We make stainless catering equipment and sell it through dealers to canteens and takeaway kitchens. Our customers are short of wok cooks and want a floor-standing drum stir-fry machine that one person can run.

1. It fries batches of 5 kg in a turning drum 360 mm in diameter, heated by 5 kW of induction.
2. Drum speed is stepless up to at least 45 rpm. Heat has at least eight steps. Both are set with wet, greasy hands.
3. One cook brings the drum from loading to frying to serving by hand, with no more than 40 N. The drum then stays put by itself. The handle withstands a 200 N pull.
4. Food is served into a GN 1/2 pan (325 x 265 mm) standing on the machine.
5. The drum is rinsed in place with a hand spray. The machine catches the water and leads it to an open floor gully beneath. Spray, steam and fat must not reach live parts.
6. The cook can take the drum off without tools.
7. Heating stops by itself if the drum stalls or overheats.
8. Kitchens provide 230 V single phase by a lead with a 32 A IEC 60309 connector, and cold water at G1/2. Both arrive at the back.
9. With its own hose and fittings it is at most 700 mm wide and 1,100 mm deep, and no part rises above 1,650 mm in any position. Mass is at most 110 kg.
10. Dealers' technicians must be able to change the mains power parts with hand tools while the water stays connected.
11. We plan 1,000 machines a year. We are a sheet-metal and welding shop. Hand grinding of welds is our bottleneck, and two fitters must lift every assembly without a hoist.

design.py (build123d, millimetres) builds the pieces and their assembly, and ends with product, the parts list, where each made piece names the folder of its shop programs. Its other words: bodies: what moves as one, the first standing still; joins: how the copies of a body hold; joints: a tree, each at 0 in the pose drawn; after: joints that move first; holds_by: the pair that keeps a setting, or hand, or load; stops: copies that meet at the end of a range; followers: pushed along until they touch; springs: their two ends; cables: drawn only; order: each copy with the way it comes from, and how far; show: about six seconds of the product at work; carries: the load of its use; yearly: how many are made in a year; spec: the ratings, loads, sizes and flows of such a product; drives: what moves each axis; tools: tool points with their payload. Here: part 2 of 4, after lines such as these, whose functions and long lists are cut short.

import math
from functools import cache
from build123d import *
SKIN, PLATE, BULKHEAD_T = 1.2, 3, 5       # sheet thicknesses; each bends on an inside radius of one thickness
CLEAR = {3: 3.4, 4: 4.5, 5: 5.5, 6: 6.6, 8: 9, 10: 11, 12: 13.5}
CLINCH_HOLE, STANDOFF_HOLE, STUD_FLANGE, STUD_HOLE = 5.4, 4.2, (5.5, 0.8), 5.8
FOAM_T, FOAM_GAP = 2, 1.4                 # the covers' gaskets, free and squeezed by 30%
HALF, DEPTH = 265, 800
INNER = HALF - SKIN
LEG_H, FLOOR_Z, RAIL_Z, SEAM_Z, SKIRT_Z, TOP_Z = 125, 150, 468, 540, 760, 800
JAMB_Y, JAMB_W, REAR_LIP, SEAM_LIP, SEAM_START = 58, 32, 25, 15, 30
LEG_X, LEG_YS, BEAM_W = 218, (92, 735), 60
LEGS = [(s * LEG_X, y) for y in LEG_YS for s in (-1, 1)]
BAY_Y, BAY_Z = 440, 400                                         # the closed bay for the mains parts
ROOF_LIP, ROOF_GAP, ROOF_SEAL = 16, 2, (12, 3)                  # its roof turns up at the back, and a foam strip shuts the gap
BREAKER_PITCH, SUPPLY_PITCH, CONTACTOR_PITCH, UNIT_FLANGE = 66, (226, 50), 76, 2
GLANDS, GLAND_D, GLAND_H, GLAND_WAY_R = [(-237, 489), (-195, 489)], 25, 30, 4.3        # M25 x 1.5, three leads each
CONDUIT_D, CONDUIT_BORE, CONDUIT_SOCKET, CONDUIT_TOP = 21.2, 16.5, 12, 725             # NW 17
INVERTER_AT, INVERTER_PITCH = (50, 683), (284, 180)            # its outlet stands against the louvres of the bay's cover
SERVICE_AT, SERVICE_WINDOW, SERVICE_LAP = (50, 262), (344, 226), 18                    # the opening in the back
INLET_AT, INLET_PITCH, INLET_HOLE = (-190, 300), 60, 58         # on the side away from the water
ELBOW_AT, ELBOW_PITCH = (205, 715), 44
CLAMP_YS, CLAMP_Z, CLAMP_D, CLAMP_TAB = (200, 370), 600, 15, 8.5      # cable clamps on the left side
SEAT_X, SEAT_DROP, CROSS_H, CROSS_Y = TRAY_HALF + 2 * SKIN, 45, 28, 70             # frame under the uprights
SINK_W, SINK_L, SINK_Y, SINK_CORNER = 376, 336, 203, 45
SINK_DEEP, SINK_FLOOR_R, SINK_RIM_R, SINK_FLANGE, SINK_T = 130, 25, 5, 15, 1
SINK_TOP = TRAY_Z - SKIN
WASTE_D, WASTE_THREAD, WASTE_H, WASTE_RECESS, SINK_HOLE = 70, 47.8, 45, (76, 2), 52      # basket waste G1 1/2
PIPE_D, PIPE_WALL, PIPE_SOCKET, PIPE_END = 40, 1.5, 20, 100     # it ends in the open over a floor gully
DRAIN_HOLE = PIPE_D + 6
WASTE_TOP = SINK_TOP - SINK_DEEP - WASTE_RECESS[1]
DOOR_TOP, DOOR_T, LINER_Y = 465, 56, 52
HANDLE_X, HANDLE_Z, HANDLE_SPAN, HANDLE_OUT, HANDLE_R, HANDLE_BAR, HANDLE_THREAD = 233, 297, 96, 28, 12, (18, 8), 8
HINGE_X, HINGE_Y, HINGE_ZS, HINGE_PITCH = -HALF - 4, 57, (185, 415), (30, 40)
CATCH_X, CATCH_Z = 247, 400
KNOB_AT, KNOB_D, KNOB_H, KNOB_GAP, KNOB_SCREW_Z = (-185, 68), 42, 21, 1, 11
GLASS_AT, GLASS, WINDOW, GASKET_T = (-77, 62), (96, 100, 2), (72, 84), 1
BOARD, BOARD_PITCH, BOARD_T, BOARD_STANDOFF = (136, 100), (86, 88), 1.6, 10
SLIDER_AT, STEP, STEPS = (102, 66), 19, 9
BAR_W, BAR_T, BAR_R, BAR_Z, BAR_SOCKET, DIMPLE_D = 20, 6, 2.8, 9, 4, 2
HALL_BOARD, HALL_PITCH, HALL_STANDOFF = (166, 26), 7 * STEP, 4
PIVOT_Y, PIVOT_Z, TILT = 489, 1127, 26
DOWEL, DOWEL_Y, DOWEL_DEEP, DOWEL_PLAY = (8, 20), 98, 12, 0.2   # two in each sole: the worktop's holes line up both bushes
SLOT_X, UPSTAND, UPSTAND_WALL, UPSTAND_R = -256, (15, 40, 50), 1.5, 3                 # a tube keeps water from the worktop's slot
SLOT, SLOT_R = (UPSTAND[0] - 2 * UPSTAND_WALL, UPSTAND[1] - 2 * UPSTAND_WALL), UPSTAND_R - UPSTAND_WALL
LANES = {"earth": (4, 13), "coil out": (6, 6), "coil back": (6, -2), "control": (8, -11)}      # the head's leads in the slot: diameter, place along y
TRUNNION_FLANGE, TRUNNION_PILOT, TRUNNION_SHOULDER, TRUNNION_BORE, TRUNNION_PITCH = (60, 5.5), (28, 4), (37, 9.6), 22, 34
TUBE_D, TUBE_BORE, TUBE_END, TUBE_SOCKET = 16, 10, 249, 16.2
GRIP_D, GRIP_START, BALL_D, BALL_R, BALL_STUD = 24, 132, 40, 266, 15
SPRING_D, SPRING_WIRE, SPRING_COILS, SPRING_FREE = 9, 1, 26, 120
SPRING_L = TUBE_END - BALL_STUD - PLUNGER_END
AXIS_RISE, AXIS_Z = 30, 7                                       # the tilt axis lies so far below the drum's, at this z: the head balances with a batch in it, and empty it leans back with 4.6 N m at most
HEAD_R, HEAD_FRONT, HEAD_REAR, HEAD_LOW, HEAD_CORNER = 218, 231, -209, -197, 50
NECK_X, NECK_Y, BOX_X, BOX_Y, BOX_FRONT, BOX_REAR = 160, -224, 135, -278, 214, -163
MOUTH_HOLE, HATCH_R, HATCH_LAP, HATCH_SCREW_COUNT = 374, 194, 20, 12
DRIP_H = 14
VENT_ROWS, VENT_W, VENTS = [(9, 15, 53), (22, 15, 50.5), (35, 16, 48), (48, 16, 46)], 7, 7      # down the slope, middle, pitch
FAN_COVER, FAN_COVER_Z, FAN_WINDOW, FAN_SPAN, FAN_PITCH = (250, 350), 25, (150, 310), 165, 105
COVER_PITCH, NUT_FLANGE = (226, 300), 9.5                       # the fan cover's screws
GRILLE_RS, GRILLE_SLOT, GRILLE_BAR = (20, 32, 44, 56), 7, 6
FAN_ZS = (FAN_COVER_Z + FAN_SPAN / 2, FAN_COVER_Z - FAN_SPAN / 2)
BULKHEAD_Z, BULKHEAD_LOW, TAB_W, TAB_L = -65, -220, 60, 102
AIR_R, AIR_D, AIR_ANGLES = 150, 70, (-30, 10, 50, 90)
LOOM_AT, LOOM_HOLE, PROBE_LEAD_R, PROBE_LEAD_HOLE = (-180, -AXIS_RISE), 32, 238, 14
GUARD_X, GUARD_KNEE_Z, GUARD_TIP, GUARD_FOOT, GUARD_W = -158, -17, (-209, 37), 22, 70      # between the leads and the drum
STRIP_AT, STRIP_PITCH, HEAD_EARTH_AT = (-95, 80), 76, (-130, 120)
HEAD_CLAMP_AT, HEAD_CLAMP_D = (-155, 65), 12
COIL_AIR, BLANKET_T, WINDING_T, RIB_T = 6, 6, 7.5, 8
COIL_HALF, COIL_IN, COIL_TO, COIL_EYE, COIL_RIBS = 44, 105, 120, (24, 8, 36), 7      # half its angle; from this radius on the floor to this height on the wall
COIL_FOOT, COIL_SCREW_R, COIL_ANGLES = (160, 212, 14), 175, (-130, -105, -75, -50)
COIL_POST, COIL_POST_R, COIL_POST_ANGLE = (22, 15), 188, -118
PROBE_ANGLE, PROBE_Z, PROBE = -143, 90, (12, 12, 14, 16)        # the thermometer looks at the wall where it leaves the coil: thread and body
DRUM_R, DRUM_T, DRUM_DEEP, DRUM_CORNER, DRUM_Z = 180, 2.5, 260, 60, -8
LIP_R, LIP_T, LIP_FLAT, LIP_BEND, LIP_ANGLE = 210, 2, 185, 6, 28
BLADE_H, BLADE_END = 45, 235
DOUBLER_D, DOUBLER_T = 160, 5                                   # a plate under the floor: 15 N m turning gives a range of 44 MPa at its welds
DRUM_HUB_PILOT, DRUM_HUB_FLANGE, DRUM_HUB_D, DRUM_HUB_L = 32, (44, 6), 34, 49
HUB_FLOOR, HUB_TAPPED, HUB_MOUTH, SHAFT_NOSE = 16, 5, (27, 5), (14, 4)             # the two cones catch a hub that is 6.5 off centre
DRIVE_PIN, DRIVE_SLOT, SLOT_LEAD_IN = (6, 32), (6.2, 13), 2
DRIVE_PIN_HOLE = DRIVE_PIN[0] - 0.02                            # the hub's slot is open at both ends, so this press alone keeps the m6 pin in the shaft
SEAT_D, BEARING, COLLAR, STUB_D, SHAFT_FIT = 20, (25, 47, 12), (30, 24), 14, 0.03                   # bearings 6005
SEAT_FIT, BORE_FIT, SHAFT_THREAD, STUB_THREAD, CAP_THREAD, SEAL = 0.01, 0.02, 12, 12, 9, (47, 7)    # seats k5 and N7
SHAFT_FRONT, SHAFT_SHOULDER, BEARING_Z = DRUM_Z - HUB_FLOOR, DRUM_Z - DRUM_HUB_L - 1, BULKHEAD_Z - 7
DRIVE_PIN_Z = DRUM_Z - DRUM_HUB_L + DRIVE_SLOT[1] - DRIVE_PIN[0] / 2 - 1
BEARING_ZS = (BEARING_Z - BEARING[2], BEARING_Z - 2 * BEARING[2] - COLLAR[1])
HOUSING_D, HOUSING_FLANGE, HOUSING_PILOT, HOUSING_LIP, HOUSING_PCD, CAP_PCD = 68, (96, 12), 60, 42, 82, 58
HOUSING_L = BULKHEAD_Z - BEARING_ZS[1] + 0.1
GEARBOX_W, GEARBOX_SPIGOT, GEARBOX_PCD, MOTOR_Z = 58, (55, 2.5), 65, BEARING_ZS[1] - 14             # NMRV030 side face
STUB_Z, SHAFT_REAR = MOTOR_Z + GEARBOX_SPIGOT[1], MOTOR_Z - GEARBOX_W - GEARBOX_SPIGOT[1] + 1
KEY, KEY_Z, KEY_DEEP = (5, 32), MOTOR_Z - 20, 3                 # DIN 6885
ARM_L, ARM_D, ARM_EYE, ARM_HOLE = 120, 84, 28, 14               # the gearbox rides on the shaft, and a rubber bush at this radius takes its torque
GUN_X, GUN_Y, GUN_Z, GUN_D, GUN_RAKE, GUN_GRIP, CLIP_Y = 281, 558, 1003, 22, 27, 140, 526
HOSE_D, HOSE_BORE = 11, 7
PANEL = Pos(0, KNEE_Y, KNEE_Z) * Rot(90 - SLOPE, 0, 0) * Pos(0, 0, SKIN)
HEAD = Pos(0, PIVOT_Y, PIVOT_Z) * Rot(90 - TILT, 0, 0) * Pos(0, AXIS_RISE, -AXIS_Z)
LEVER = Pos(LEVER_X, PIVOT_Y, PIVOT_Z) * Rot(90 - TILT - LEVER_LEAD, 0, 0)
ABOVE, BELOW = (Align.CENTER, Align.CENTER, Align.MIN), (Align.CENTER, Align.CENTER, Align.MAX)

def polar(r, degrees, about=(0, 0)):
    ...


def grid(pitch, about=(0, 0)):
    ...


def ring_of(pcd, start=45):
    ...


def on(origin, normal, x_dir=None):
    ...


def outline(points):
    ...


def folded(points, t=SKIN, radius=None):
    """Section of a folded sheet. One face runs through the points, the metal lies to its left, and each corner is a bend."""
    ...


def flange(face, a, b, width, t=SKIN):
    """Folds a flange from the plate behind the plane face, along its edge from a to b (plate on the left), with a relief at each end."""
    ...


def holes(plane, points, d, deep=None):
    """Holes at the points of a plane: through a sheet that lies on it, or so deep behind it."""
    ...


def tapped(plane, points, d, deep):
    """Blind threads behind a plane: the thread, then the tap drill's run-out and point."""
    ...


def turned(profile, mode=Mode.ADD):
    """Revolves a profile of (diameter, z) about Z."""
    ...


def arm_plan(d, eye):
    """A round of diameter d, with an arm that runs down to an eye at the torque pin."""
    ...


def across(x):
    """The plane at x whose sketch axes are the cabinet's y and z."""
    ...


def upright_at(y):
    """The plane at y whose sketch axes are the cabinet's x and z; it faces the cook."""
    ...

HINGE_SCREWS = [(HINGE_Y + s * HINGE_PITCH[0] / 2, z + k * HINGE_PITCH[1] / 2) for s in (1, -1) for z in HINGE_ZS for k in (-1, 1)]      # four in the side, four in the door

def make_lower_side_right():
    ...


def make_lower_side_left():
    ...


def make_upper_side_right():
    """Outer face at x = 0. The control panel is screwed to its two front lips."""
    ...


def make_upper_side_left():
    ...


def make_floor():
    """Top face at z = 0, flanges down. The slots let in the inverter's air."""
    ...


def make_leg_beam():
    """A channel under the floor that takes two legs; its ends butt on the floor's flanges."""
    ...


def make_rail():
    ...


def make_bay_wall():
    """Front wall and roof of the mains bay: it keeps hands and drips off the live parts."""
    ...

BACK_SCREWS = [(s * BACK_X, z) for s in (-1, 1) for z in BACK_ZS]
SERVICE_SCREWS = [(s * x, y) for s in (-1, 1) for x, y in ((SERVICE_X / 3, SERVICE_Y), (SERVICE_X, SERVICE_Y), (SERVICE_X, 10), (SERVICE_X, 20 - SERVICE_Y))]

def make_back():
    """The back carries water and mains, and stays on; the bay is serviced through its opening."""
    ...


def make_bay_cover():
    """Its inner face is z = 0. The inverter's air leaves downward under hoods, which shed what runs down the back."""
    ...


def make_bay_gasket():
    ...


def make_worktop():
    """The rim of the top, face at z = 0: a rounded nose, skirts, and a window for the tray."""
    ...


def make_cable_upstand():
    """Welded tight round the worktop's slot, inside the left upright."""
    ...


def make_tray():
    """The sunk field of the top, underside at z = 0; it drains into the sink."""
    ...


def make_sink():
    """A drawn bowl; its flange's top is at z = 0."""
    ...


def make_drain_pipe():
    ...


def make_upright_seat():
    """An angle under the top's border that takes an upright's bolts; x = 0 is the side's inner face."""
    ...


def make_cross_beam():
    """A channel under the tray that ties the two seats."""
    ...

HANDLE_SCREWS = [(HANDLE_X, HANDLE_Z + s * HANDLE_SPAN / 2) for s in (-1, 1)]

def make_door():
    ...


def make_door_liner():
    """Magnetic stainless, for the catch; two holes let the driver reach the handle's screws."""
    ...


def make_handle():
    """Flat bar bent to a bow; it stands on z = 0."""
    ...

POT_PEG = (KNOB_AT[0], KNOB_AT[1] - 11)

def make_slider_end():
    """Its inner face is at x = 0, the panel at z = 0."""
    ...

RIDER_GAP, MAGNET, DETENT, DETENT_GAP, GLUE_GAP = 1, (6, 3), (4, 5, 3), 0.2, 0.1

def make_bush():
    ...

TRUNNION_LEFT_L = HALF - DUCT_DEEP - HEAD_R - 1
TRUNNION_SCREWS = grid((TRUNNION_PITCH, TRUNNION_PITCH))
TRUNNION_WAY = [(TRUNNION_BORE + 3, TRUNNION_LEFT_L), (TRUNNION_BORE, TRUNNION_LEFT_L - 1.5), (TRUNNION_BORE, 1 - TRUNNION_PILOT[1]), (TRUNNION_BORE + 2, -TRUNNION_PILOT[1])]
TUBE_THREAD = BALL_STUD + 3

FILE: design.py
def make_latch_spring():
    with BuildPart() as spring:
        turned([(SPRING_D - 2 * SPRING_WIRE, 0), (SPRING_D, 0), (SPRING_D, SPRING_L), (SPRING_D - 2 * SPRING_WIRE, SPRING_L)])
    return spring.part


# ======== Head
def head_outline(inset=0, neck=None):
    """Round above, square with round corners below; with neck, it runs on down into the fan box to that y."""
    r, low, corner = HEAD_R - inset, HEAD_LOW + inset, HEAD_CORNER - inset
    with BuildSketch() as shape:
        Circle(r)
        Rectangle(2 * r, 2 * r, align=(Align.CENTER, Align.MAX), mode=Mode.SUBTRACT)
        Rectangle(2 * r, -low, align=(Align.CENTER, Align.MAX))
        fillet(shape.vertices().group_by(Axis.Y)[0], corner)
        if neck:
            Rectangle(2 * (NECK_X - inset), -neck, align=(Align.CENTER, Align.MAX))
    return shape.sketch


TRUNNION_FACES = [Plane((s * HEAD_R, -AXIS_RISE, AXIS_Z), (0, 0, 1), (s, 0, 0)) for s in (-1, 1)]


def make_head_shell():
    with BuildPart() as shell:
        extrude(Plane.XY.offset(HEAD_REAR + SKIN) * (head_outline() - head_outline(SKIN)), HEAD_FRONT - HEAD_REAR - 2 * SKIN, (0, 0, 1))
        with Locations((0, HEAD_LOW, 0)):
            Box(2 * NECK_X, 10, 3 * HEAD_FRONT, mode=Mode.SUBTRACT)
        for face in TRUNNION_FACES:
            holes(face, [(0, 0)], TRUNNION_PILOT[0])
            holes(face, TRUNNION_SCREWS, CLEAR[5])
    return shell.part


def head_end(face_z, foot_z):
    """Closes one end of the head, and its bent flap the same end of the fan box."""
    way = 1 if face_z > 0 else -1
    section = [(NECK_Y + 10, face_z), (NECK_Y, face_z), (BOX_Y, foot_z)][::way]
    down = Vector(0, BOX_Y - NECK_Y, foot_z - face_z)
    flap = Plane((0, NECK_Y, face_z), (way, 0, 0), Vector(1, 0, 0).cross(-down) * way)
    extrude(Plane.XY.offset(face_z) * head_outline(neck=NECK_Y + 10), SKIN, (0, 0, -way))
    extrude(across(-NECK_X) * folded(section), 2 * NECK_X, (1, 0, 0))
    for s in (-1, 1):
        extrude(flap * outline([(s * NECK_X, -2), (s * BOX_X, -down.length), (s * NECK_X, -down.length)]), 2 * SKIN, both=True, mode=Mode.SUBTRACT)


def make_head_front():
    with BuildPart() as front:
        head_end(HEAD_FRONT, BOX_FRONT)
        holes(Plane.XY.offset(HEAD_FRONT), [(0, 0)], MOUTH_HOLE)
    return front.part


def make_drip_collar():
    """Stands round the mouth's hole under the drum's lip, so that what runs over the head's front stays off the coil."""
    with BuildPart() as collar:
        turned([(MOUTH_HOLE, 0), (MOUTH_HOLE + 2 * SKIN, 0), (MOUTH_HOLE + 2 * SKIN, DRIP_H), (MOUTH_HOLE, DRIP_H)])
    return collar.part


HATCH_SCREWS = [polar(HATCH_R + HATCH_LAP / 2, 360 * (k + 0.5) / HATCH_SCREW_COUNT) for k in range(HATCH_SCREW_COUNT)]


def make_head_rear():
    with BuildPart() as rear:
        head_end(HEAD_REAR, BOX_REAR)
        holes(Plane.XY.offset(HEAD_REAR), [(0, 0)], 2 * HATCH_R)
        holes(Plane.XY.offset(HEAD_REAR), HATCH_SCREWS, CLINCH_HOLE)
    return rear.part


def make_motor_hatch():
    """Closed, since it faces up when the drum is rinsed; the motor's air comes from the rear fan."""
    with BuildPart() as hatch:
        Cylinder(HATCH_R + HATCH_LAP, SKIN, align=BELOW)
        holes(Plane.XY, HATCH_SCREWS, CLEAR[4])
    return hatch.part


def make_hatch_gasket():
    with BuildPart() as gasket:
        Cylinder(HATCH_R + HATCH_LAP, FOAM_T, align=BELOW)
        holes(Plane.XY, [(0, 0)], 2 * HATCH_R)
        holes(Plane.XY, HATCH_SCREWS, CLEAR[4])
    return gasket.part


COVER_SCREWS = grid(COVER_PITCH, (0, FAN_COVER_Z))
BOX_FLOOR = Plane((0, BOX_Y, 0), (1, 0, 0), (0, -1, 0))


def make_fan_box():
    """The trough under the drum: the fans blow in through its floor, and the air leaves by the slots in its cheeks."""
    front, rear = HEAD_FRONT - SKIN, HEAD_REAR + SKIN
    floor_front, floor_rear = BOX_FRONT - SKIN, BOX_REAR + SKIN + 0.2
    slant = Vector(BOX_X - NECK_X, BOX_Y - NECK_Y, 0)
    with BuildPart() as box:
        half = [(BOX_X, BOX_Y), (NECK_X, NECK_Y), (NECK_X, HEAD_LOW + SKIN)]
        extrude(Plane.XY.offset(rear) * folded([(-x, y) for x, y in half[::-1]] + half), front - rear, (0, 0, 1))
        for s in (-1, 1):
            cheek = Plane((s * NECK_X, NECK_Y, 0), (0, 0, 1), (-s * slant.Y, slant.X, 0))      # x along the drum, s * y down the slope
            for end, floor_end in ((front, floor_front), (rear, floor_rear)):
                start = end - math.copysign(0.6, end)
                trim = [(end, -1), (start, -1), (start, 1), (floor_end, slant.length - 2), (floor_end, slant.length + 9), (end, slant.length + 9)]
                extrude(cheek * outline([(z, s * d) for z, d in trim]), 9, both=True, mode=Mode.SUBTRACT)
            for down, middle, pitch in VENT_ROWS:
                with BuildSketch(cheek), Locations((middle, s * down)), GridLocations(pitch, 0, VENTS, 1):
                    Rectangle(pitch - 14, VENT_W)
                extrude(amount=PLATE, both=True, mode=Mode.SUBTRACT)
        with BuildSketch(BOX_FLOOR):
            with Locations((0, floor_front + 50), (0, floor_rear - 50)):
                Rectangle(2 * BOX_X, 100)
            with Locations((0, FAN_COVER_Z)):
                RectangleRounded(*FAN_WINDOW, 8)
        extrude(amount=-PLATE, mode=Mode.SUBTRACT)
        holes(BOX_FLOOR, COVER_SCREWS, CLINCH_HOLE)
    return box.part


FAN_STUDS = [q for z in FAN_ZS for q in grid((FAN_PITCH, FAN_PITCH), (0, z))]


def make_fan_cover():
    """Lies under the fan box, with a grille of four split rings for each fan."""
    with BuildPart() as cover:
        with BuildSketch():
            with Locations((0, FAN_COVER_Z)):
                RectangleRounded(*FAN_COVER, 3)
            with Locations(*[(0, z) for z in FAN_ZS]):
                for r in GRILLE_RS[::-1]:
                    Circle(r + GRILLE_SLOT / 2, mode=Mode.SUBTRACT)
                    Circle(r - GRILLE_SLOT / 2)
                Rectangle(GRILLE_BAR, 2 * GRILLE_RS[-1] + 2 * GRILLE_SLOT)
        extrude(amount=SKIN)
        holes(Plane.XY, COVER_SCREWS, CLEAR[4])
    return cover.part


COIL_SCREWS, COIL_POST_AT, PROBE_LEAD_AT = [polar(COIL_SCREW_R, a) for a in COIL_ANGLES], polar(COIL_POST_R, COIL_POST_ANGLE), polar(PROBE_LEAD_R, PROBE_ANGLE)
GUARD_SCREWS = [(GUARD_X + GUARD_FOOT - 8, LOOM_AT[1] + s * GUARD_W / 3.5) for s in (-1, 1)]
STRIP_SCREWS = [(STRIP_AT[0], STRIP_AT[1] + s * STRIP_PITCH / 2) for s in (-1, 1)]
BULKHEAD_TAPS = {4: [*STRIP_SCREWS, *GUARD_SCREWS, HEAD_CLAMP_AT], 5: [HEAD_EARTH_AT]}


def make_bulkhead():
    """Carries drum, coil and motor, and hands their weight to the trunnions by its two tabs; its rear face is z = 0."""
    rear, front, side, t = Plane((0, 0, 0), (-1, 0, 0), (0, 0, -1)), Plane.XY.offset(BULKHEAD_T), HEAD_R - SKIN, BULKHEAD_T
    tab = (-AXIS_RISE - TAB_W / 2 - t, -AXIS_RISE + TAB_W / 2 + t)
    with BuildPart() as bulkhead:
        extrude(head_outline(SKIN + 0.2, BULKHEAD_LOW), t, (0, 0, 1))
        flange(rear, (side, tab[0]), (side, tab[1]), TAB_L, t)
        flange(rear, (-side, tab[1]), (-side, tab[0]), TAB_L, t)
        holes(front, [(0, 0)], HOUSING_PILOT, t)
        holes(front, ring_of(HOUSING_PCD) + COIL_SCREWS, CLEAR[6], t)
        holes(front, [polar(AIR_R, a) for a in AIR_ANGLES], AIR_D, t)
        holes(front, [LOOM_AT], LOOM_HOLE, t)
        holes(front, [PROBE_LEAD_AT], PROBE_LEAD_HOLE, t)
        holes(front, [COIL_POST_AT], COIL_POST[0] + 2, t)
        for d, points in BULKHEAD_TAPS.items():
            holes(front, points, d, t)
        for face in TRUNNION_FACES:
            face = Plane(face.origin - face.z_dir * SKIN - Vector(0, 0, BULKHEAD_Z), face.x_dir, face.z_dir)
            holes(face, [(0, 0)], TRUNNION_PILOT[0], t)
            holes(face, TRUNNION_SCREWS, 5, t)
    return bulkhead.part


def make_loom_guard():
    """Stands on the bulkhead, and keeps the leads from the trunnion off the drum and out of its heat."""
    foot = BULKHEAD_Z + BULKHEAD_T
    with BuildPart() as guard:
        section = [GUARD_TIP, (GUARD_X, GUARD_KNEE_Z), (GUARD_X, foot), (GUARD_X + GUARD_FOOT, foot)]
        extrude(upright_at(LOOM_AT[1] - GUARD_W / 2) * folded(section), GUARD_W, (0, 1, 0))
        holes(Plane.XY.offset(foot), GUARD_SCREWS, CLEAR[4])
    return guard.part


# ======== Drum: z = 0 is the inside of its bottom
def make_drum():
    with BuildPart() as drum:
        revolve(Plane.XZ * folded([(DRUM_R, DRUM_DEEP), (DRUM_R, 0), (DRUM_HUB_PILOT / 2, 0)], DRUM_T, DRUM_CORNER), Axis.Z)
    return drum.part


LIP_LINE = [(DRUM_R + DRUM_T + 0.1, 0), (LIP_FLAT + 3, 0), (LIP_R - 1, (LIP_R - LIP_FLAT - 4) * math.tan(math.radians(LIP_ANGLE)))]


def make_drum_lip():
    """A drip ring round the mouth that overhangs the gap in the head's front; z runs back from the mouth."""
    with BuildPart() as lip:
        revolve(Plane.XZ * folded(LIP_LINE[::-1], LIP_T, LIP_BEND), Axis.Z)
    return lip.part


def make_blade():
    """Stands on the drum's wall and lifts the food; x is the radius, y the depth."""
    with BuildPart() as blade:
        with BuildSketch() as shape:
            Polygon((DRUM_R - 2 * BLADE_H, 0), (DRUM_R, 0), (DRUM_R, BLADE_END), (DRUM_R - BLADE_H, BLADE_END - BLADE_H), (DRUM_R - BLADE_H, BLADE_H), align=None)
            fillet(shape.vertices().sort_by_distance((DRUM_R, 0))[0], DRUM_CORNER)
            fillet(shape.vertices().filter_by_position(Axis.X, DRUM_R - BLADE_H - 1, DRUM_R - BLADE_H + 1), 30)
        extrude(amount=PLATE)
    return blade.part


def make_drum_doubler():
    """Welded under the drum's floor, round its rim and to the hub."""
    with BuildPart() as doubler:
        Cylinder(DOUBLER_D / 2, DOUBLER_T, align=ABOVE)
        Hole(DRUM_HUB_PILOT / 2)
    return doubler.part


HUB_SEAT = -DRUM_T - DOUBLER_T
DRUM_HUB_PROFILE = [(DRUM_HUB_PILOT - 1.2, 0), (DRUM_HUB_PILOT - 0.2, -0.5), (DRUM_HUB_PILOT - 0.2, HUB_SEAT), (DRUM_HUB_FLANGE[0], HUB_SEAT), (DRUM_HUB_FLANGE[0], HUB_SEAT - DRUM_HUB_FLANGE[1]),
                    (DRUM_HUB_D, HUB_SEAT - 2 * DRUM_HUB_FLANGE[1]), (DRUM_HUB_D, 0.5 - DRUM_HUB_L), (DRUM_HUB_D - 1, -DRUM_HUB_L)]
DRUM_HUB_BORE = [(HUB_MOUTH[0], -DRUM_HUB_L), (SEAT_D, HUB_MOUTH[1] - DRUM_HUB_L), (SEAT_D, -HUB_FLOOR)]


def make_drum_hub():
    """Its floor lies on the shaft's end, and its slot takes the drive pin. The short thread keeps the drum screw, which then serves as a handle."""
    wide, deep = DRIVE_SLOT
    with BuildPart() as hub:
        turned([*DRUM_HUB_PROFILE, *DRUM_HUB_BORE, (CLEAR[8], -HUB_FLOOR), (CLEAR[8], -HUB_TAPPED), (8, -HUB_TAPPED), (8, 0)])
        half = [(wide / 2 + SLOT_LEAD_IN, -DRUM_HUB_L), (wide / 2, SLOT_LEAD_IN - DRUM_HUB_L), (wide / 2, deep - DRUM_HUB_L)]
        extrude(across(0) * outline(half + [(-y, z) for y, z in half[::-1]]), DRUM_HUB_D, both=True, mode=Mode.SUBTRACT)
    return hub.part


# ======== Drum drive, in the head's frame
SHAFT_PROFILE = [(SHAFT_NOSE[0], SHAFT_FRONT), (SEAT_D - SHAFT_FIT, SHAFT_FRONT - SHAFT_NOSE[1]), (SEAT_D - SHAFT_FIT, SHAFT_SHOULDER), (BEARING[0] - 1, SHAFT_SHOULDER), (BEARING[0] + SEAT_FIT, SHAFT_SHOULDER - 1.5),
                 (BEARING[0] + SEAT_FIT, BEARING_ZS[0]), (COLLAR[0], BEARING_ZS[0]), (COLLAR[0], BEARING_ZS[0] - COLLAR[1]), (BEARING[0] + SEAT_FIT, BEARING_ZS[0] - COLLAR[1]), (BEARING[0] + SEAT_FIT, BEARING_ZS[1] - 0.5),
                 (BEARING[0] - 1, BEARING_ZS[1] - 1.5), (BEARING[0] - 1, STUB_Z), (STUB_D - SHAFT_FIT, STUB_Z), (STUB_D - SHAFT_FIT, SHAFT_REAR + 0.8), (STUB_D - 1.6, SHAFT_REAR)]


def make_drum_shaft():
    """The seal runs on the ground seat of the front bearing, so that it stays shut when the drum is out."""
    with BuildPart() as shaft:
        turned([(0, SHAFT_FRONT), *SHAFT_PROFILE, (0, SHAFT_REAR)])
        with BuildSketch(across(STUB_D / 2 - KEY_DEEP)), Locations((0, KEY_Z)):
            SlotOverall(KEY[1], KEY[0], rotation=90)
        extrude(amount=KEY_DEEP, mode=Mode.SUBTRACT)
        holes(across(SEAT_D), [(0, DRIVE_PIN_Z)], DRIVE_PIN_HOLE, 2 * SEAT_D)
        tapped(Plane.XY.offset(SHAFT_FRONT), [(0, 0)], 8, SHAFT_THREAD)
        tapped(Plane.XY.offset(SHAFT_REAR).reverse(), [(0, 0)], 6, STUB_THREAD)
    return shaft.part


HOUSING_OUTSIDE = [(HOUSING_PILOT - 1.3, BULKHEAD_T), (HOUSING_PILOT - 0.3, BULKHEAD_T - 0.5), (HOUSING_PILOT - 0.3, 0), (HOUSING_FLANGE[0], 0), (HOUSING_FLANGE[0], -HOUSING_FLANGE[1]), (HOUSING_D, -HOUSING_FLANGE[1]), (HOUSING_D, -HOUSING_L)]
HOUSING_INSIDE = [(BEARING[1] + 1, -HOUSING_L), (BEARING[1] - BORE_FIT, 1 - HOUSING_L), (BEARING[1] - BORE_FIT, BEARING_Z - BULKHEAD_Z), (HOUSING_LIP, BEARING_Z - BULKHEAD_Z)]
SEAL_SEAT = [(HOUSING_LIP, BULKHEAD_T - SEAL[1]), (SEAL[0], BULKHEAD_T - SEAL[1]), (SEAL[0], BULKHEAD_T - 1), (SEAL[0] + 0.7, BULKHEAD_T)]


def make_bearing_housing():
    """One bore for both bearings, and a seal in front of them against the fumes; z = 0 lies on the bulkhead."""
    with BuildPart() as housing:
        turned(HOUSING_OUTSIDE + HOUSING_INSIDE + SEAL_SEAT)
        holes(Plane.XY, ring_of(HOUSING_PCD), 6, HOUSING_FLANGE[1])
        tapped(Plane.XY.offset(-HOUSING_L).reverse(), ring_of(CAP_PCD), 4, CAP_THREAD)
    return housing.part


def make_bearing_cap():
    """Its arm carries the torque pin."""
    with BuildPart() as cap:
        extrude(arm_plan(HOUSING_D + 2, ARM_EYE), PLATE, (0, 0, 1))
        holes(Plane.XY, [(0, 0)], HOUSING_LIP)
        holes(Plane.XY, ring_of(CAP_PCD), CLEAR[4])
        holes(Plane.XY, [(0, -ARM_L)], DOWEL[0] + 0.1)
    return cap.part


def make_torque_arm():
    """Screwed to the gearbox, which nothing else but the shaft holds."""
    with BuildPart() as arm:
        extrude(arm_plan(ARM_D, ARM_EYE), PLATE, (0, 0, 1))
        with BuildSketch():
            Circle(GEARBOX_SPIGOT[0] / 2 + 0.5)
            for angle in (45, 135):
                SlotCenterToCenter(GEARBOX_PCD, CLEAR[6], rotation=angle)
        extrude(amount=PLATE, mode=Mode.SUBTRACT)
        holes(Plane.XY, [(0, -ARM_L)], ARM_HOLE)
    return arm.part


# ======== Standard parts
HEADS = {"ISO7380": {3: (5.7, 1.65, 2), 4: (7.6, 2.2, 2.5), 5: (9.5, 2.75, 3), 6: (10.5, 3.3, 4)}, "ISO4762": {6: (10, 6, 5), 10: (16, 10, 8)}, "ISO10642": {6: (13.44, 3.72, 4)}}
HEXAGONS = {4: (7, 3.2), 5: (8, 4.7), 10: (16, 5), 12: (19, 10), GLAND_D: (32, 5)}
WASHERS = {5: (5.3, 10, 1), 6: (6, 20, 1.6), 10: (10, 21, 2)}


def make_screw(standard, d, length):
    head, high, key = HEADS[standard][d]
    top = 0 if standard == "ISO10642" else high
    crown = {"ISO7380": [(head, 0), (head, 0.15 * high), (0.85 * head, 0.5 * high), (0.55 * head, high)], "ISO4762": [(head, 0), (head, 0.9 * high), (0.9 * head, high)], "ISO10642": [(head, 0)]}[standard]
    with BuildPart() as screw:
        turned([(0, -length), (0.8 * d, -length), (d, 0.1 * d - length), (d, top - high), *crown, (0, top)])
        with BuildSketch(Plane.XY.offset(top)):
            RegularPolygon(key / 2, 6, major_radius=False)
        extrude(amount=-0.55 * high, mode=Mode.SUBTRACT)
    return screw.part


def make_washer_screw(standard, d, length):
    """A screw with a captive washer, whose underside is z = 0."""
    _, wide, thick = WASHERS[d]
    with BuildPart() as screw:
        add(Pos(0, 0, thick) * make_screw(standard, d, length))
        Cylinder(wide / 2, thick, align=ABOVE)
    return screw.part


def make_nut(d):
    flats, high = HEXAGONS[d]
    with BuildPart() as nut:
        with BuildSketch():
            RegularPolygon(flats / 2, 6, major_radius=False)
        extrude(amount=high)
        Hole(d / 2)
    return nut.part


def make_round(profile):
    with BuildPart() as part:
        turned(profile)
    return part.part


def make_ring(bore, d, high):
    return make_round([(bore, 0), (d, 0), (d, high), (bore, high)])


def make_pin(d, long):
    return make_round([(0, 0), (d, 0), (d, long), (0, long)])


def make_dowel(d, long):
    return make_round([(0, 0), (0.8 * d, 0), (d, 0.1 * d), (d, long - 0.1 * d), (0.8 * d, long), (0, long)])


def make_lock_nut(flange_d=0):
    """M4 with a nylon insert, on a flange if one is given."""
    base = 1 if flange_d else 0
    with BuildPart() as nut:
        with BuildSketch(Plane.XY.offset(base)):
            RegularPolygon(HEXAGONS[4][0] / 2, 6, major_radius=False)
        extrude(amount=HEXAGONS[4][1])
        Cylinder(3.2, base + 5, align=ABOVE)
        if flange_d:
            Cylinder(flange_d / 2, base, align=ABOVE)
        Hole(2)
    return nut.part


def make_weld_stud(long):
    return make_round([(0, 0), (STUD_FLANGE[0], 0), STUD_FLANGE, (4, STUD_FLANGE[1]), (4, long), (0, long)])


def make_key(wide, long):
    with BuildPart() as key:
        with BuildSketch(Plane.YZ):
            SlotOverall(long, wide, rotation=90)
        extrude(amount=wide)
    return key.part


# ======== Bought units
def make_leg():
    with BuildPart() as leg:                                    # hollow; M12 stud on top, the foot screws into its end
        turned([(0, 16), (12, 16), (12, 0), (68, 0), (51, -104), (48, -108), (42, -109), (42, -80), (52, -80), (64, -4), (0, -4)])
    return leg.part


def make_leg_foot():
    return make_round([(0, -LEG_H), (36, -LEG_H), (41, 2 - LEG_H), (42, 5 - LEG_H), (42, -82), (36, -82), (36, 5 - LEG_H), (0, 5 - LEG_H)])


def hinge_leaf(way, knuckles):
    """One leaf of a 60 mm butt hinge about z; it lies on the face x = 4."""
    with BuildPart() as leaf:
        with Locations((4, way * 4.3, 0)):
            Box(2, 20, 60, align=(Align.MAX, Align.MIN if way > 0 else Align.MAX, Align.CENTER))
        for z in knuckles:
            with Locations((0, 0, z)):
                Cylinder(4, 19.8)
                Box(4, 5, 19.8, align=(Align.MIN, Align.MIN if way > 0 else Align.MAX, Align.CENTER))
        holes(across(4), [(way * HINGE_PITCH[0] / 2, k * HINGE_PITCH[1] / 2) for k in (-1, 1)], CLEAR[4], 2)
        if way > 0:
            Cylinder(2, 59)
        else:
            Hole(2.05)
    return leaf.part


def gear_output_outline(play):
    (_, proud), middle = GEARBOX_SPIGOT, -GEARBOX_W / 2
    return [(25 + 2 * play, proud), (25 + 2 * play, middle + 8.5 + play), (46 + 2 * play, middle + 8.5 + play), (46 + 2 * play, middle - 8.5 - play), (25 + 2 * play, middle - 8.5 - play), (25 + 2 * play, -GEARBOX_W - proud)]


def make_gear_motor():
    """NMRV030 worm box with a 76 mm DC motor that has a Hall sensor on its shaft; its side face is z = 0."""
    (spigot, proud), middle = GEARBOX_SPIGOT, -GEARBOX_W / 2
    with BuildPart() as motor:
        with BuildSketch(), Locations((8.5, 0)):
            RectangleRounded(97, 80, 10)
        extrude(amount=-GEARBOX_W)
        with Locations((0, 0, middle)):
            Cylinder(spigot / 2, GEARBOX_W + 2 * proud)
        with BuildSketch(Plane((30, -40, middle), (1, 0, 0), (0, -1, 0))):
            Circle(26)
        extrude(amount=15)
        with BuildSketch(Plane((30, -55, middle), (1, 0, 0), (0, -1, 0))):
            Circle(38)
        extrude(amount=125)
        fillet(motor.edges().group_by(Axis.Y)[0], 6)
        with Locations((72, -145, middle)):                     # its plug
            Box(14, 20, 16)
        turned([(0, proud), *gear_output_outline(0.1), (0, -GEARBOX_W - proud)], Mode.SUBTRACT)
        holes(Plane.XY, ring_of(GEARBOX_PCD), 6, 11)
    return motor.part


def make_gear_output():
    proud = GEARBOX_SPIGOT[1]
    with BuildPart() as output:
        turned([(STUB_D, proud), *gear_output_outline(0), (STUB_D, -GEARBOX_W - proud)])
        Box(STUB_D / 2 + 2.3, KEY[0], 3 * GEARBOX_W, align=(Align.MIN, Align.CENTER, Align.CENTER), mode=Mode.SUBTRACT)
    return output.part


def sector(r0, r1, half, about=-90):
    with BuildSketch() as shape:
        Circle(r1)
        Circle(r0, mode=Mode.SUBTRACT)
        Polygon((0, 0), polar(2 * r1, about - half), polar(2 * r1, about + half), align=None, mode=Mode.INTERSECT)
    return shape.sketch


def saddle(gap, thick, half, about=-90, beyond=0):
    """A layer that follows the drum's floor, corner and wall at a gap, to half an angle each side of about."""
    off = DRUM_T + gap
    section = folded([(DRUM_R + off, COIL_TO + beyond), (DRUM_R + off, -off), (COIL_IN - beyond, -off)], thick, DRUM_CORNER + off)
    revolve(Rot(0, 0, about - half) * (Plane.XZ * section), Axis.Z, 2 * half)


RIB_GAP = COIL_AIR + BLANKET_T + WINDING_T
RIB_RS, COIL_BASE = (DRUM_R + DRUM_T + RIB_GAP, DRUM_R + DRUM_T + RIB_GAP + RIB_T), BULKHEAD_Z + BULKHEAD_T - DRUM_Z

PROBE_SEAT = on((*polar(RIB_RS[1], PROBE_ANGLE), PROBE_Z), (*polar(1, PROBE_ANGLE), 0))


def make_coil():
    """Litz wire round the corner where the food lies. Ribs with ferrite bars carry it, and the fans blow on the wire between them."""
    with BuildPart() as coil:
        saddle(COIL_AIR + BLANKET_T, WINDING_T, COIL_HALF)
        extrude(Plane.XY.offset(COIL_EYE[1]) * sector(COIL_IN, RIB_RS[1], COIL_EYE[0]), COIL_EYE[2] - COIL_EYE[1], (0, 0, 1), mode=Mode.SUBTRACT)
        extrude(Plane.XY.offset(COIL_BASE) * sector(*COIL_FOOT[:2], COIL_HALF + 2), COIL_FOOT[2], (0, 0, 1))
        for k in range(COIL_RIBS):
            about = -90 + (COIL_HALF - 2) * (2 * k / (COIL_RIBS - 1) - 1)
            saddle(RIB_GAP, RIB_T, 2, about)
            extrude(Plane.XY.offset(COIL_BASE) * sector(*RIB_RS, 2, about), DRUM_CORNER - COIL_BASE, (0, 0, 1))
        extrude(Plane.XY.offset(PROBE_Z - 12) * sector(*RIB_RS, 6, PROBE_ANGLE + 3), 24, (0, 0, 1))
        holes(Plane(PROBE_SEAT), [(0, 0)], PROBE[0], PROBE[1])
        with Locations((*COIL_POST_AT, COIL_BASE)):             # the winding's own tails and the sensors' lead are potted in here: it has no terminal
            Cylinder(COIL_POST[0] / 2, COIL_POST[1], align=BELOW)
        holes(Plane.XY.offset(COIL_BASE).reverse(), [(x, -y) for x, y in COIL_SCREWS], 6, 12)
    return coil.part


def make_coil_blanket():
    with BuildPart() as blanket:
        saddle(COIL_AIR, BLANKET_T, COIL_HALF + 2, beyond=8)
    return blanket.part


def make_thermometer():
    """It looks along -z."""
    d, long, body_d, body_l = PROBE
    return make_round([(0, 2 - long), (8, 2 - long), (8, -long), (d, -long), (d, 0), (body_d, 0), (body_d, body_l), (0, body_l)])


def make_drum_screw():
    """Its collar shuts on the hub's coated face, with no rubber; only the end of its shank is threaded."""
    with BuildPart() as screw:
        turned([(0, -HUB_FLOOR - 10), (7, -HUB_FLOOR - 10), (8, -HUB_FLOOR - 9.5), (8, -HUB_FLOOR), (6, -HUB_FLOOR), (6, 0), (30, 0), (30, 1), (12, 8), (12, 30), (0, 30)])
        with BuildSketch(Plane.XY.offset(24)):
            SlotOverall(70, 14)
        extrude(amount=10)
        fillet(screw.edges().group_by(Axis.Z)[-1], 4)
    return screw.part


def make_fan_frame():
    """It draws its air in over the struts, which lie behind the grille and carry its rings when a hand pushes on them."""
    with BuildPart() as frame:                                  # 120 x 120 x 25, holes on 105
        with BuildSketch():
            RectangleRounded(120, 120, 6)
            Circle(58, mode=Mode.SUBTRACT)
        extrude(amount=25)
        with BuildSketch():
            Circle(21)
            Rectangle(118, 5)
            Rectangle(5, 118)
        extrude(amount=3)
        holes(Plane.XY.offset(25), grid((FAN_PITCH, FAN_PITCH)), 4.3, 25)
        with Locations((0, 0, 3)):
            Cylinder(4, 16, align=ABOVE)
        with Locations((-64, 0, 17)):                           # its plug
            Box(8, 10, 8)
    return frame.part


def make_fan_rotor():
    with BuildPart() as rotor:
        with Locations((0, 0, 13)), PolarLocations(37, 7):
            Box(36, 24, 1.5, rotation=(35, 0, 0))
        turned([(0, 3.2), (46, 3.2), (46, 23), (0, 23)])
        holes(Plane.XY.offset(3).reverse(), [(0, 0)], 8.1, 16.1)
    return rotor.part


def make_inverter():
    """Stands on z = 0, and its slotted front feet slide under two shoulder screws. Its fan draws in at the front and blows through the heat sink to the rear."""
    with BuildPart() as inverter:
        Box(INVERTER_PITCH[0] + 20, 220, UNIT_FLANGE, align=ABOVE)
        Box(INVERTER_PITCH[0] - 24, 220, 130, align=ABOVE)
        with BuildSketch(upright_at(110)), Locations((0, 50)), GridLocations(12, 0, 17, 1):
            Rectangle(7, 70)
        extrude(amount=220, mode=Mode.SUBTRACT)
        with Locations((-90, 0, 130), (90, -60, 130)):          # covered terminals: coil and control, mains
            Box(40, 80, 15, align=ABOVE)
        holes(Plane.XY, grid(INVERTER_PITCH), CLEAR[4])
        with BuildSketch(), Locations(*grid(INVERTER_PITCH, (0, -10))[::2]):
            SlotCenterToCenter(20, CLEAR[6], rotation=90)
        extrude(amount=UNIT_FLANGE, mode=Mode.SUBTRACT)
    return inverter.part


def make_shoulder_screw():
    high = UNIT_FLANGE + 0.2
    with BuildPart() as screw:
        turned([(0, -5), (4, -5), (4, 0), (6, 0), (6, high), (10, high), (10, high + 3), (0, high + 3)])
        with BuildSketch(Plane.XY.offset(high + 3)):
            RegularPolygon(1.5, 6, major_radius=False)
        extrude(amount=-2, mode=Mode.SUBTRACT)
    return screw.part


def make_supply():
    with BuildPart() as supply:
        Box(SUPPLY_PITCH[0] + 10, 115, UNIT_FLANGE, align=BELOW)
        Box(SUPPLY_PITCH[0] - 14, 115, 30, align=BELOW)
        holes(Plane.XY, grid(SUPPLY_PITCH), CLEAR[4])
    return supply.part


def make_contactor():
    with BuildPart() as contactor:
        Box(45, CONTACTOR_PITCH + 12, UNIT_FLANGE, align=BELOW)
        Box(45, CONTACTOR_PITCH - 14, 60, align=BELOW)
        holes(Plane.XY, [(0, s * CONTACTOR_PITCH / 2) for s in (-1, 1)], CLEAR[4])
    return contactor.part


def make_breaker():
    with BuildPart() as breaker:
        Box(36, 82, 60, align=BELOW)
        Box(36, 45, 5, align=ABOVE)
        with Locations((0, 6, 5)):
            Box(30, 8, 10, align=ABOVE)
        holes(Plane.XY, [(0, s * BREAKER_PITCH / 2) for s in (-1, 1)], 4, 8)
    return breaker.part


def make_inlet():
    with BuildPart() as inlet:                                  # IEC 60309, 32 A, 2P + E
        with BuildSketch():
            RectangleRounded(75, 75, 6)
        extrude(amount=4)
        turned([(0, -30), (56, -30), (56, 0), (63, 4), (63, 50), (58, 50), (58, 6), (0, 6)])
        with Locations((0, 0, 6)), PolarLocations(12.5, 3, -90):
            Cylinder(3, 36, align=ABOVE)
        holes(Plane.XY.offset(4), grid((INLET_PITCH, INLET_PITCH)), CLEAR[4], 4)
    return inlet.part


def make_terminal_block():
    with BuildPart() as strip:
        Box(22, STRIP_PITCH + 12, 4, align=BELOW)
        Box(22, STRIP_PITCH - 12, 16, align=BELOW)
        holes(Plane.XY, [(0, s * STRIP_PITCH / 2) for s in (-1, 1)], CLEAR[4], 4)
    return strip.part


def make_grommet(hole, sheet):
    return make_round([(hole - 6, -sheet - 2), (hole + 3, -sheet - 2), (hole + 3, -sheet), (hole, -sheet), (hole, 0), (hole + 6, 0), (hole + 6, 2), (hole - 6, 2)])


def make_trunnion_grommet():
    """Lines the left trunnion, and reaches on through the bulkhead's tab."""
    end = -SKIN - BULKHEAD_T - 2
    return make_round([*TRUNNION_WAY, (TRUNNION_BORE + 2, end), (TRUNNION_BORE - 2, end), (TRUNNION_BORE - 2, TRUNNION_LEFT_L)])


def make_slot_grommet():
    """Plugs the top of the upstand, which is z = 0, and grips each lead; drawn free, it is 1.4 larger than the tube."""
    with BuildPart() as grommet:
        with BuildSketch():
            RectangleRounded(*UPSTAND[:2], UPSTAND_R)
        extrude(amount=2)
        with BuildSketch():
            RectangleRounded(SLOT[0] + 1.4, SLOT[1] + 1.4, SLOT_R + 0.7)
        extrude(amount=-15)
        for d, lane in LANES.values():
            holes(Plane.XY.offset(2), [(0, lane)], d, 17)
    return grommet.part


GLAND_WAYS = [polar(GLAND_WAY_R, a) for a in (90, -30, 210)]


def make_gland(leads, socket=0):
    """Its insert seals and grips three leads; with socket, a conduit is pushed tight into its cap."""
    with BuildPart() as gland:
        turned([(0, -9), (GLAND_D, -9), (GLAND_D, 0), (28, 0), (28, GLAND_H - 3), (25, GLAND_H), (0, GLAND_H)])
        with BuildSketch():
            RegularPolygon(15, 6, major_radius=False)
        extrude(amount=5)
        for at, d in zip(GLAND_WAYS, leads):
            holes(Plane.XY.offset(GLAND_H), [at], d, GLAND_H + 9)
        if socket:
            holes(Plane.XY.offset(GLAND_H), [(0, 0)], CONDUIT_D - 0.08, socket)
    return gland.part


def make_cable_clamp(d):
    """Its tab lies on z = 0 round the stud, and the loop along x from it."""
    outer, reach = d / 2 + 1.5, d / 2 + CLAMP_TAB
    with BuildPart() as clamp:
        with BuildSketch(Plane.XZ):
            with Locations((-6, 0)):
                Rectangle(reach + 6, 3, align=(Align.MIN, Align.MIN))
            with Locations((reach, outer)):
                Circle(outer)
                Circle(d / 2, mode=Mode.SUBTRACT)
        extrude(amount=6, both=True)
        holes(Plane.XY.offset(3), [(0, 0)], STUD_HOLE, 3)
    return clamp.part


WASTE_SEAT, WASTE_WAY, WASTE_SEAL_T, WASTE_CONE = 41, PIPE_D - 2 * PIPE_WALL, 2, (45, 43, 6)


def make_waste():
    """Its flange lies on z = 0, in the bowl's recess."""
    wide, narrow, deep = WASTE_CONE
    return make_round([(WASTE_SEAT, 1), (WASTE_D - 4, 1), (WASTE_D, 0), (WASTE_THREAD, 0), (WASTE_THREAD, -WASTE_H), (wide, -WASTE_H), (narrow, deep - WASTE_H), (PIPE_D + 0.4, deep - WASTE_H),
                       (PIPE_D + 0.4, PIPE_SOCKET - WASTE_H), (WASTE_WAY, PIPE_SOCKET - WASTE_H), (WASTE_WAY, -12), (WASTE_SEAT, -12)])


def make_cone_ring():
    """Drawn free: the nut squeezes it by 0.2 against the waste and 0.2 against the pipe."""
    wide, narrow, deep = WASTE_CONE
    return make_round([(PIPE_D - 0.4, 0), (wide + 0.4, 0), (narrow + 0.4, deep - 0.5), (PIPE_D - 0.4, deep - 0.5)])


def make_waste_nut():
    with BuildPart() as nut:
        Cylinder(WASTE_D / 2 - 2, 3, align=BELOW)
        with BuildSketch():
            RegularPolygon(28, 8, major_radius=False)
        extrude(amount=-12)
        Hole(WASTE_THREAD / 2)
    return nut.part


def make_pipe_nut():
    """Turned by hand; it drives the cone ring in. z = 0 is the waste's end."""
    return make_round([(WASTE_THREAD, 14), (56, 14), (56, -4), (50, -8), (PIPE_D + 0.6, -8), (PIPE_D + 0.6, 0), (WASTE_THREAD, 0)])


def make_strainer():
    """A basket that lies in the waste, with a knob 18 over the bowl's floor."""
    with BuildPart() as strainer:
        turned([(0, -8), (WASTE_SEAT - 1, -8), (WASTE_SEAT - 1, 0), (54, 0), (54, 0.6), (WASTE_SEAT - 2.2, 0.6), (WASTE_SEAT - 2.2, -7.4), (7, -7.4), (7, 12), (15, 15), (15, 18), (12, 19), (0, 19)])
        holes(Plane.XY.offset(-8), [polar(13, 45 * k) for k in range(8)], 8)
    return strainer.part


def make_pot():
    with BuildPart() as pot:                                    # z = 0 lies on the panel's back
        turned([(0, -16), (28, -16), (28, 0), (10, 0), (10, 6.9), (6.05, 6.9), (6.05, -10), (0, -10)])
        with Locations((0, POT_PEG[1] - KNOB_AT[1], 0)):
            Cylinder(1.5, 1.1, align=ABOVE)
        with Locations((0, 17, -8)):
            Box(16, 8, 3)
    return pot.part


def make_pot_shaft():
    with BuildPart() as shaft:
        turned([(0, -10), (5.97, -10), (5.97, 18.5), (0, 18.5)])
        with Locations((0, -4.5, 9)):
            Box(8, 6, 10, align=ABOVE, mode=Mode.SUBTRACT)
    return shaft.part


def make_detent_case():
    d, long, ball = DETENT
    return make_round([(0, 0), (d, 0), (d, long), (ball + 0.1, long), (ball + 0.1, 0.5), (0, 0.5)])


def make_shaft_seal():
    """DIN 3760: the rubber coat is 0.2 over its seat and the lip 0.4 under its shaft. The open side, z = 0, faces the fumes."""
    d, high, lip = SEAL[0] + 0.2, SEAL[1], BEARING[0] - 0.4
    return make_round([(d, -high), (d, 0), (d - 3, 0), (d - 3, 1.5 - high), (lip + 4, 1.5 - high), (lip + 4, -1), (lip + 2, -1), (lip, -2.5), (lip + 2, -5), (lip + 2, -high)])


def make_touch_glass():
    with BuildPart() as glass:
        with BuildSketch():
            RectangleRounded(*GLASS[:2], 1)
        extrude(amount=GLASS[2])
    return glass.part


def make_ball_knob():
    with BuildPart() as knob:                                   # DIN 319, 40 mm, M12
        Sphere(BALL_D / 2)
        split(bisect_by=Plane.XY.offset(TUBE_END - BALL_R))
        holes(Plane.XY.offset(TUBE_END - BALL_R).reverse(), [(0, 0)], 12, TUBE_THREAD)
    return knob.part


GUN_HANDLE = Rot(GUN_RAKE, 0, 0)
GUN = Pos(GUN_X, GUN_Y, GUN_Z)
ELBOW = on((ELBOW_AT[0], DEPTH + SKIN, ELBOW_AT[1]), (0, 1, 0), (-1, 0, 0))
ELBOW_OUT, ELBOW_DROP = 22, 30


def make_gun():
    """The barrel lies along y, nozzle to the front; the handle ends in a G1/2 thread, and the valve lever lies before it."""
    barrel, handle = Plane.XZ, Plane(GUN_HANDLE)
    with BuildPart() as gun:
        nozzle = [(0, -14), (14, -14), (20, -8), (20, 18), (GUN_D, 20), (GUN_D, 42), (GUN_D + 2, 43), (GUN_D + 2, 50), (GUN_D, 51), (0, 51)]
        revolve(barrel.location * (Plane.XZ * outline([(d / 2, z) for d, z in nozzle])), Axis.Y)
        grip = [(0, 0), (16, 0), (16, -20), (19, -40), (19, -110), (17, -125), (20.96, -127), (20.96, -GUN_GRIP), (0, -GUN_GRIP)]
        revolve(handle.location * (Plane.XZ * outline([(d / 2, z) for d, z in grip])), Axis.Z.located(GUN_HANDLE))
        with BuildSketch(across(-5)):
            Polygon((-14, -8), (-22, -8), (-22, -38), (18, -124), (44, -152), (47, -148), (24, -120), (-14, -36), align=None)
        extrude(amount=10)
        with Locations((0, 2, 8)):                              # hanging lug
            Box(5, 14, 9, align=ABOVE)
        holes(barrel.offset(51), [(0, 0)], 16, 8)
        holes(barrel.offset(51), [(0, 0)], HOSE_BORE, 55)
        holes(handle, [(0, 0)], HOSE_BORE, GUN_GRIP)
    return gun.part


def make_gun_clip():
    """A clip of 0.8 mm spring strip for 22 mm; z = 0 lies on the upright, and the barrel runs along y."""
    centre, strip = GUN_X - HALF, 0.8
    with BuildPart() as clip:
        with BuildSketch(Plane.XZ):
            for grow, mode in ((strip, Mode.ADD), (0, Mode.SUBTRACT)):
                with Locations((0, centre)):
                    Circle(GUN_D / 2 + grow, mode=mode)
                with Locations((0, strip - grow)):
                    Rectangle(11 + 2 * grow, 8, align=(Align.CENTER, Align.MIN), mode=mode)
            with Locations((0, centre + GUN_D / 2)):
                Rectangle(2 * GUN_D, GUN_D / 2 + 2, mode=Mode.SUBTRACT)
        extrude(amount=7, both=True)
        holes(Plane.XY, [(0, 0)], CLEAR[4])
    return clip.part


def make_water_elbow():
    """Wall-plate elbow: the main comes in by the G1/2 socket along z, and the hose hangs on the G1/2 thread toward -y."""
    outlet = Plane((0, 0, ELBOW_OUT), (1, 0, 0), (0, -1, 0))
    with BuildPart() as elbow:
        with BuildSketch():
            SlotCenterToCenter(ELBOW_PITCH, 16)
        extrude(amount=4)
        Cylinder(14, 50, align=ABOVE)
        with BuildSketch(outlet):
            Circle(20.96 / 2)
        extrude(amount=ELBOW_DROP)
        holes(Plane.XY.offset(50), [(0, 0)], 20.96, 13)
        holes(Plane.XY.offset(50), [(0, 0)], 10, 33)
        holes(outlet.offset(ELBOW_DROP), [(0, 0)], HOSE_BORE, ELBOW_DROP)
        holes(Plane.XY.offset(4), [(s * ELBOW_PITCH / 2, 0) for s in (-1, 1)], CLEAR[4], 4)
    return elbow.part


HOSE_ENDS = [Plane(GUN * GUN_HANDLE * Pos(0, 0, -GUN_GRIP) * Rot(180, 0, 0)), Plane(ELBOW * Pos(0, -ELBOW_DROP, ELBOW_OUT) * Rot(90, 0, 0))]
HOSE_WAY = [(289, 688, 745), (308, 745, 570), (326, 790, 465), (250, 870, 435), (200, 900, 545), (80, 850, 645), (-5, 880, 535), (100, 850, 440), (195, 830, 560)]


def make_hose():
    """Braided hose with a G1/2 union nut at each end; it hangs in a loop beside the right side. The turn behind the back lets the gun reach drum and sink."""
    start, end = [p.origin + p.z_dir * 12 for p in HOSE_ENDS]
    path = Edge.make_spline([start, *HOSE_WAY, end], [HOSE_ENDS[0].z_dir, -HOSE_ENDS[1].z_dir])
    with BuildPart() as hose:
        with BuildSketch(HOSE_ENDS[0].offset(12)):
            Circle(HOSE_D / 2)
            Circle(HOSE_BORE / 2, mode=Mode.SUBTRACT)
        sweep(path=path)
        for plane in HOSE_ENDS:
            nut = [(20.96, -10), (24, -10), (24, 3), (14, 4), (14, 12), (HOSE_BORE, 12), (HOSE_BORE, 0), (20.96, 0)]
            revolve(plane.location * (Plane.XZ * outline([(d / 2, z) for d, z in nut])), Axis(plane.origin, plane.z_dir))
    return hose.part


# ======== Places that the assembly and its description share
X, Y, Z = Vector(1, 0, 0), Vector(0, 1, 0), Vector(0, 0, 1)
RIGHT, LEFT = on((HALF, PIVOT_Y, TOP_Z), -X, -Y), on((-HALF, PIVOT_Y, TOP_Z), X, Y)
DRUM = HEAD * Pos(0, 0, DRUM_Z)
INDEX = LEVER * on((0, 0, 0), -X, Z)
FANS = [HEAD * on((0, BOX_Y + STUD_FLANGE[1], z), Y, X) for z in FAN_ZS]
FAN_PLATE = HEAD * BOX_FLOOR.location
RIDER_AT = PANEL * Pos(*SLIDER_AT, BAR_Z)
BAY = upright_at(BAY_Y).location
BACK = on((0, DEPTH + SKIN, 0), Y, -X)
FLIP = Rot(180, 0, 0)
BOARD_Z, HALL_Z = -BOARD_STANDOFF - BOARD_T, -HALL_STANDOFF - BOARD_T
CLAMPS = [on((-INNER, y, CLAMP_Z + CLAMP_D / 2 + CLAMP_TAB), X, -Z) for y in CLAMP_YS]
HEAD_CLAMP = HEAD * on((*HEAD_CLAMP_AT, BULKHEAD_Z), -Z, -X)
SERVICE = BACK * Pos(-SERVICE_AT[0], SERVICE_AT[1])
WASTE = Pos(0, SINK_Y, WASTE_TOP)
CAP_Z, CONDUIT_Z = BULKHEAD_Z - HOUSING_L, BAY_Z + GLAND_H - CONDUIT_SOCKET
TRUNNIONS = [HEAD * face.location for face in TRUNNION_FACES]

if __name__ == "__main__":
    m3x5, m4x6, m4x8, m4x10, m5x6, m5x12, m6x12, m6x16 = [make_screw("ISO7380", *size) for size in ((3, 5), (4, 6), (4, 8), (4, 10), (5, 6), (5, 12), (6, 12), (6, 16))]
    m10x25, m6x25, shoulder_screw, dowel = make_washer_screw("ISO4762", 10, 25), make_screw("ISO10642", 6, 25), make_shoulder_screw(), make_dowel(*DOWEL)
    clinch = make_round([(4, -0.9), (CLINCH_HOLE, -0.9), (CLINCH_HOLE, 0), (7.9, 0), (7.9, 2), (4, 2)])
    stud_4x10, stud_4x35, stud_5x20 = make_weld_stud(10), make_weld_stud(35), make_pin(5, 20)
    standoff, short_standoff = make_ring(3, STANDOFF_HOLE, BOARD_STANDOFF), make_ring(3, STANDOFF_HOLE, HALL_STANDOFF)
    lock_nut, flange_nut, nut_5, weld_nut = make_lock_nut(), make_lock_nut(NUT_FLANGE), make_nut(5), make_nut(12)
    washer_5, gland_nut, cable_clamp = make_ring(*WASHERS[5]), make_nut(GLAND_D), make_cable_clamp(CLAMP_D)
    inner_ring, outer_ring = make_ring(BEARING[0], 32, BEARING[2]), make_ring(32.4, BEARING[1], BEARING[2])
    beam, cross_beam, seat, bush, slider_end = make_leg_beam(), make_cross_beam(), make_upright_seat(), make_bush(), make_slider_end()
    leg, foot, fan_frame, fan_rotor = make_leg(), make_leg_foot(), make_fan_frame(), make_fan_rotor()
    fixed_leaf, door_leaf = hinge_leaf(1, (-20, 20)), hinge_leaf(-1, (0,))
    assembly = Compound(children=[
        Pos(0, 0, FLOOR_Z) * make_floor(),  # Floor-1
        *[Pos(0, y, LEG_H) * beam for y in LEG_YS],  # Leg beam
        *[Pos(x, y, LEG_H + PLATE) * weld_nut for x, y in LEGS],  # Weld nut
        *[Pos(x, y, LEG_H) * leg for x, y in LEGS],  # Leg
        *[Pos(x, y, LEG_H) * foot for x, y in LEGS],  # Leg foot
        Pos(HALF, 0, 0) * make_lower_side_right(),  # Lower side right-1
        Pos(-HALF, 0, 0) * make_lower_side_left(),  # Lower side left-1
        Pos(HALF, 0, 0) * make_upper_side_right(),  # Upper side right-1
        Pos(-HALF, 0, 0) * make_upper_side_left(),  # Upper side left-1
        Pos(0, 0, 0) * make_rail(),  # Rail-1
        Pos(0, 0, 0) * make_bay_wall(),  # Bay wall-1
        Pos(0, DEPTH, 0) * make_back(),  # Back-1
        *[on((x, DEPTH - SKIN, z), -Y) * clinch for x, z in BACK_SCREWS],  # Back nut
        *[BACK * Pos(-x, z) * m4x6 for x, z in BACK_SCREWS],  # Back screw
        Pos(0, DEPTH - ROOF_GAP, BAY_Z + ROOF_LIP - 1) * Box(2 * (HALF - REAR_LIP - 1), ROOF_SEAL[1], ROOF_SEAL[0], align=(Align.CENTER, Align.MIN, Align.MAX)),  # Roof seal-1
        SERVICE * make_bay_gasket(),  # Bay gasket-1
        SERVICE * Pos(0, 0, FOAM_GAP) * make_bay_cover(),  # Bay cover-1
        *[SERVICE * Pos(*q, -SKIN) * FLIP * clinch for q in SERVICE_SCREWS],  # Bay nut
        *[SERVICE * Pos(*q, FOAM_GAP + SKIN) * m4x8 for q in SERVICE_SCREWS],  # Bay screw
        Pos(0, 0, TOP_Z) * make_worktop(),  # Worktop-1
        Pos(0, 0, SINK_TOP) * make_tray(),  # Tray-1
        Pos(0, SINK_Y, SINK_TOP) * make_sink(),  # Sink-1
        WASTE * make_waste(),  # Waste-1
        WASTE * Pos(0, 0, -SINK_T - WASTE_SEAL_T) * make_ring(WASTE_THREAD + 0.2, WASTE_D - 4, WASTE_SEAL_T),  # Waste seal-1
        WASTE * Pos(0, 0, -SINK_T - 0.85 * WASTE_SEAL_T) * make_waste_nut(),  # Waste nut-1
        WASTE * Pos(0, 0, -WASTE_H) * make_cone_ring(),  # Cone ring-1
        WASTE * Pos(0, 0, -WASTE_H) * make_pipe_nut(),  # Pipe nut-1
        WASTE * Pos(0, 0, 1) * make_strainer(),  # Strainer-1
        Pos(0, SINK_Y, PIPE_END) * make_drain_pipe(),  # Drain pipe-1
        Pos(0, SINK_Y, FLOOR_Z) * make_grommet(DRAIN_HOLE, SKIN),  # Drain grommet-1
        Pos(SLOT_X, PIVOT_Y, TOP_Z) * make_cable_upstand(),  # Cable upstand-1
        Pos(SLOT_X, PIVOT_Y, TOP_Z + UPSTAND[2]) * make_slot_grommet(),  # Slot grommet-1
        *[place * stud_4x10 for place in CLAMPS],  # Clamp stud
        *[place * cable_clamp for place in CLAMPS],  # Cable clamp
        *[place * Pos(0, 0, 3) * flange_nut for place in CLAMPS],  # Clamp nut
        *[Pos(s * INNER, PIVOT_Y, TOP_Z - SKIN) * Rot(0, 0, 90 - 90 * s) * seat for s in (-1, 1)],  # Upright seat
        *[Pos(0, PIVOT_Y + s * CROSS_Y, SINK_TOP) * cross_beam for s in (-1, 1)],  # Cross beam
        Pos(0, 0, 0) * make_door(),  # Door-1
        Pos(0, LINER_Y, 0) * make_door_liner(),  # Door liner-1
        on((HANDLE_X, 0, HANDLE_Z), -Y, X) * make_handle(),  # Handle-1
        *[on((x, SKIN, z), Y) * m4x8 for x, z in HANDLE_SCREWS],  # Handle screw
        *[Pos(HINGE_X, HINGE_Y, z) * fixed_leaf for z in HINGE_ZS],  # Hinge fixed leaf
        *[Pos(HINGE_X, HINGE_Y, z) * door_leaf for z in HINGE_ZS],  # Hinge door leaf
        *[on((-INNER, y, z), X) * clinch for y, z in HINGE_SCREWS],  # Hinge nut
        *[on((-HALF - 2, y, z), -X) * m4x6 for y, z in HINGE_SCREWS],  # Hinge screw
        on((CATCH_X, JAMB_Y, CATCH_Z), -Y) * make_round([(0, -8), (4, -8), (4, 0), (20, 0), (20, JAMB_Y - LINER_Y), (0, JAMB_Y - LINER_Y)]),  # Door magnet-1
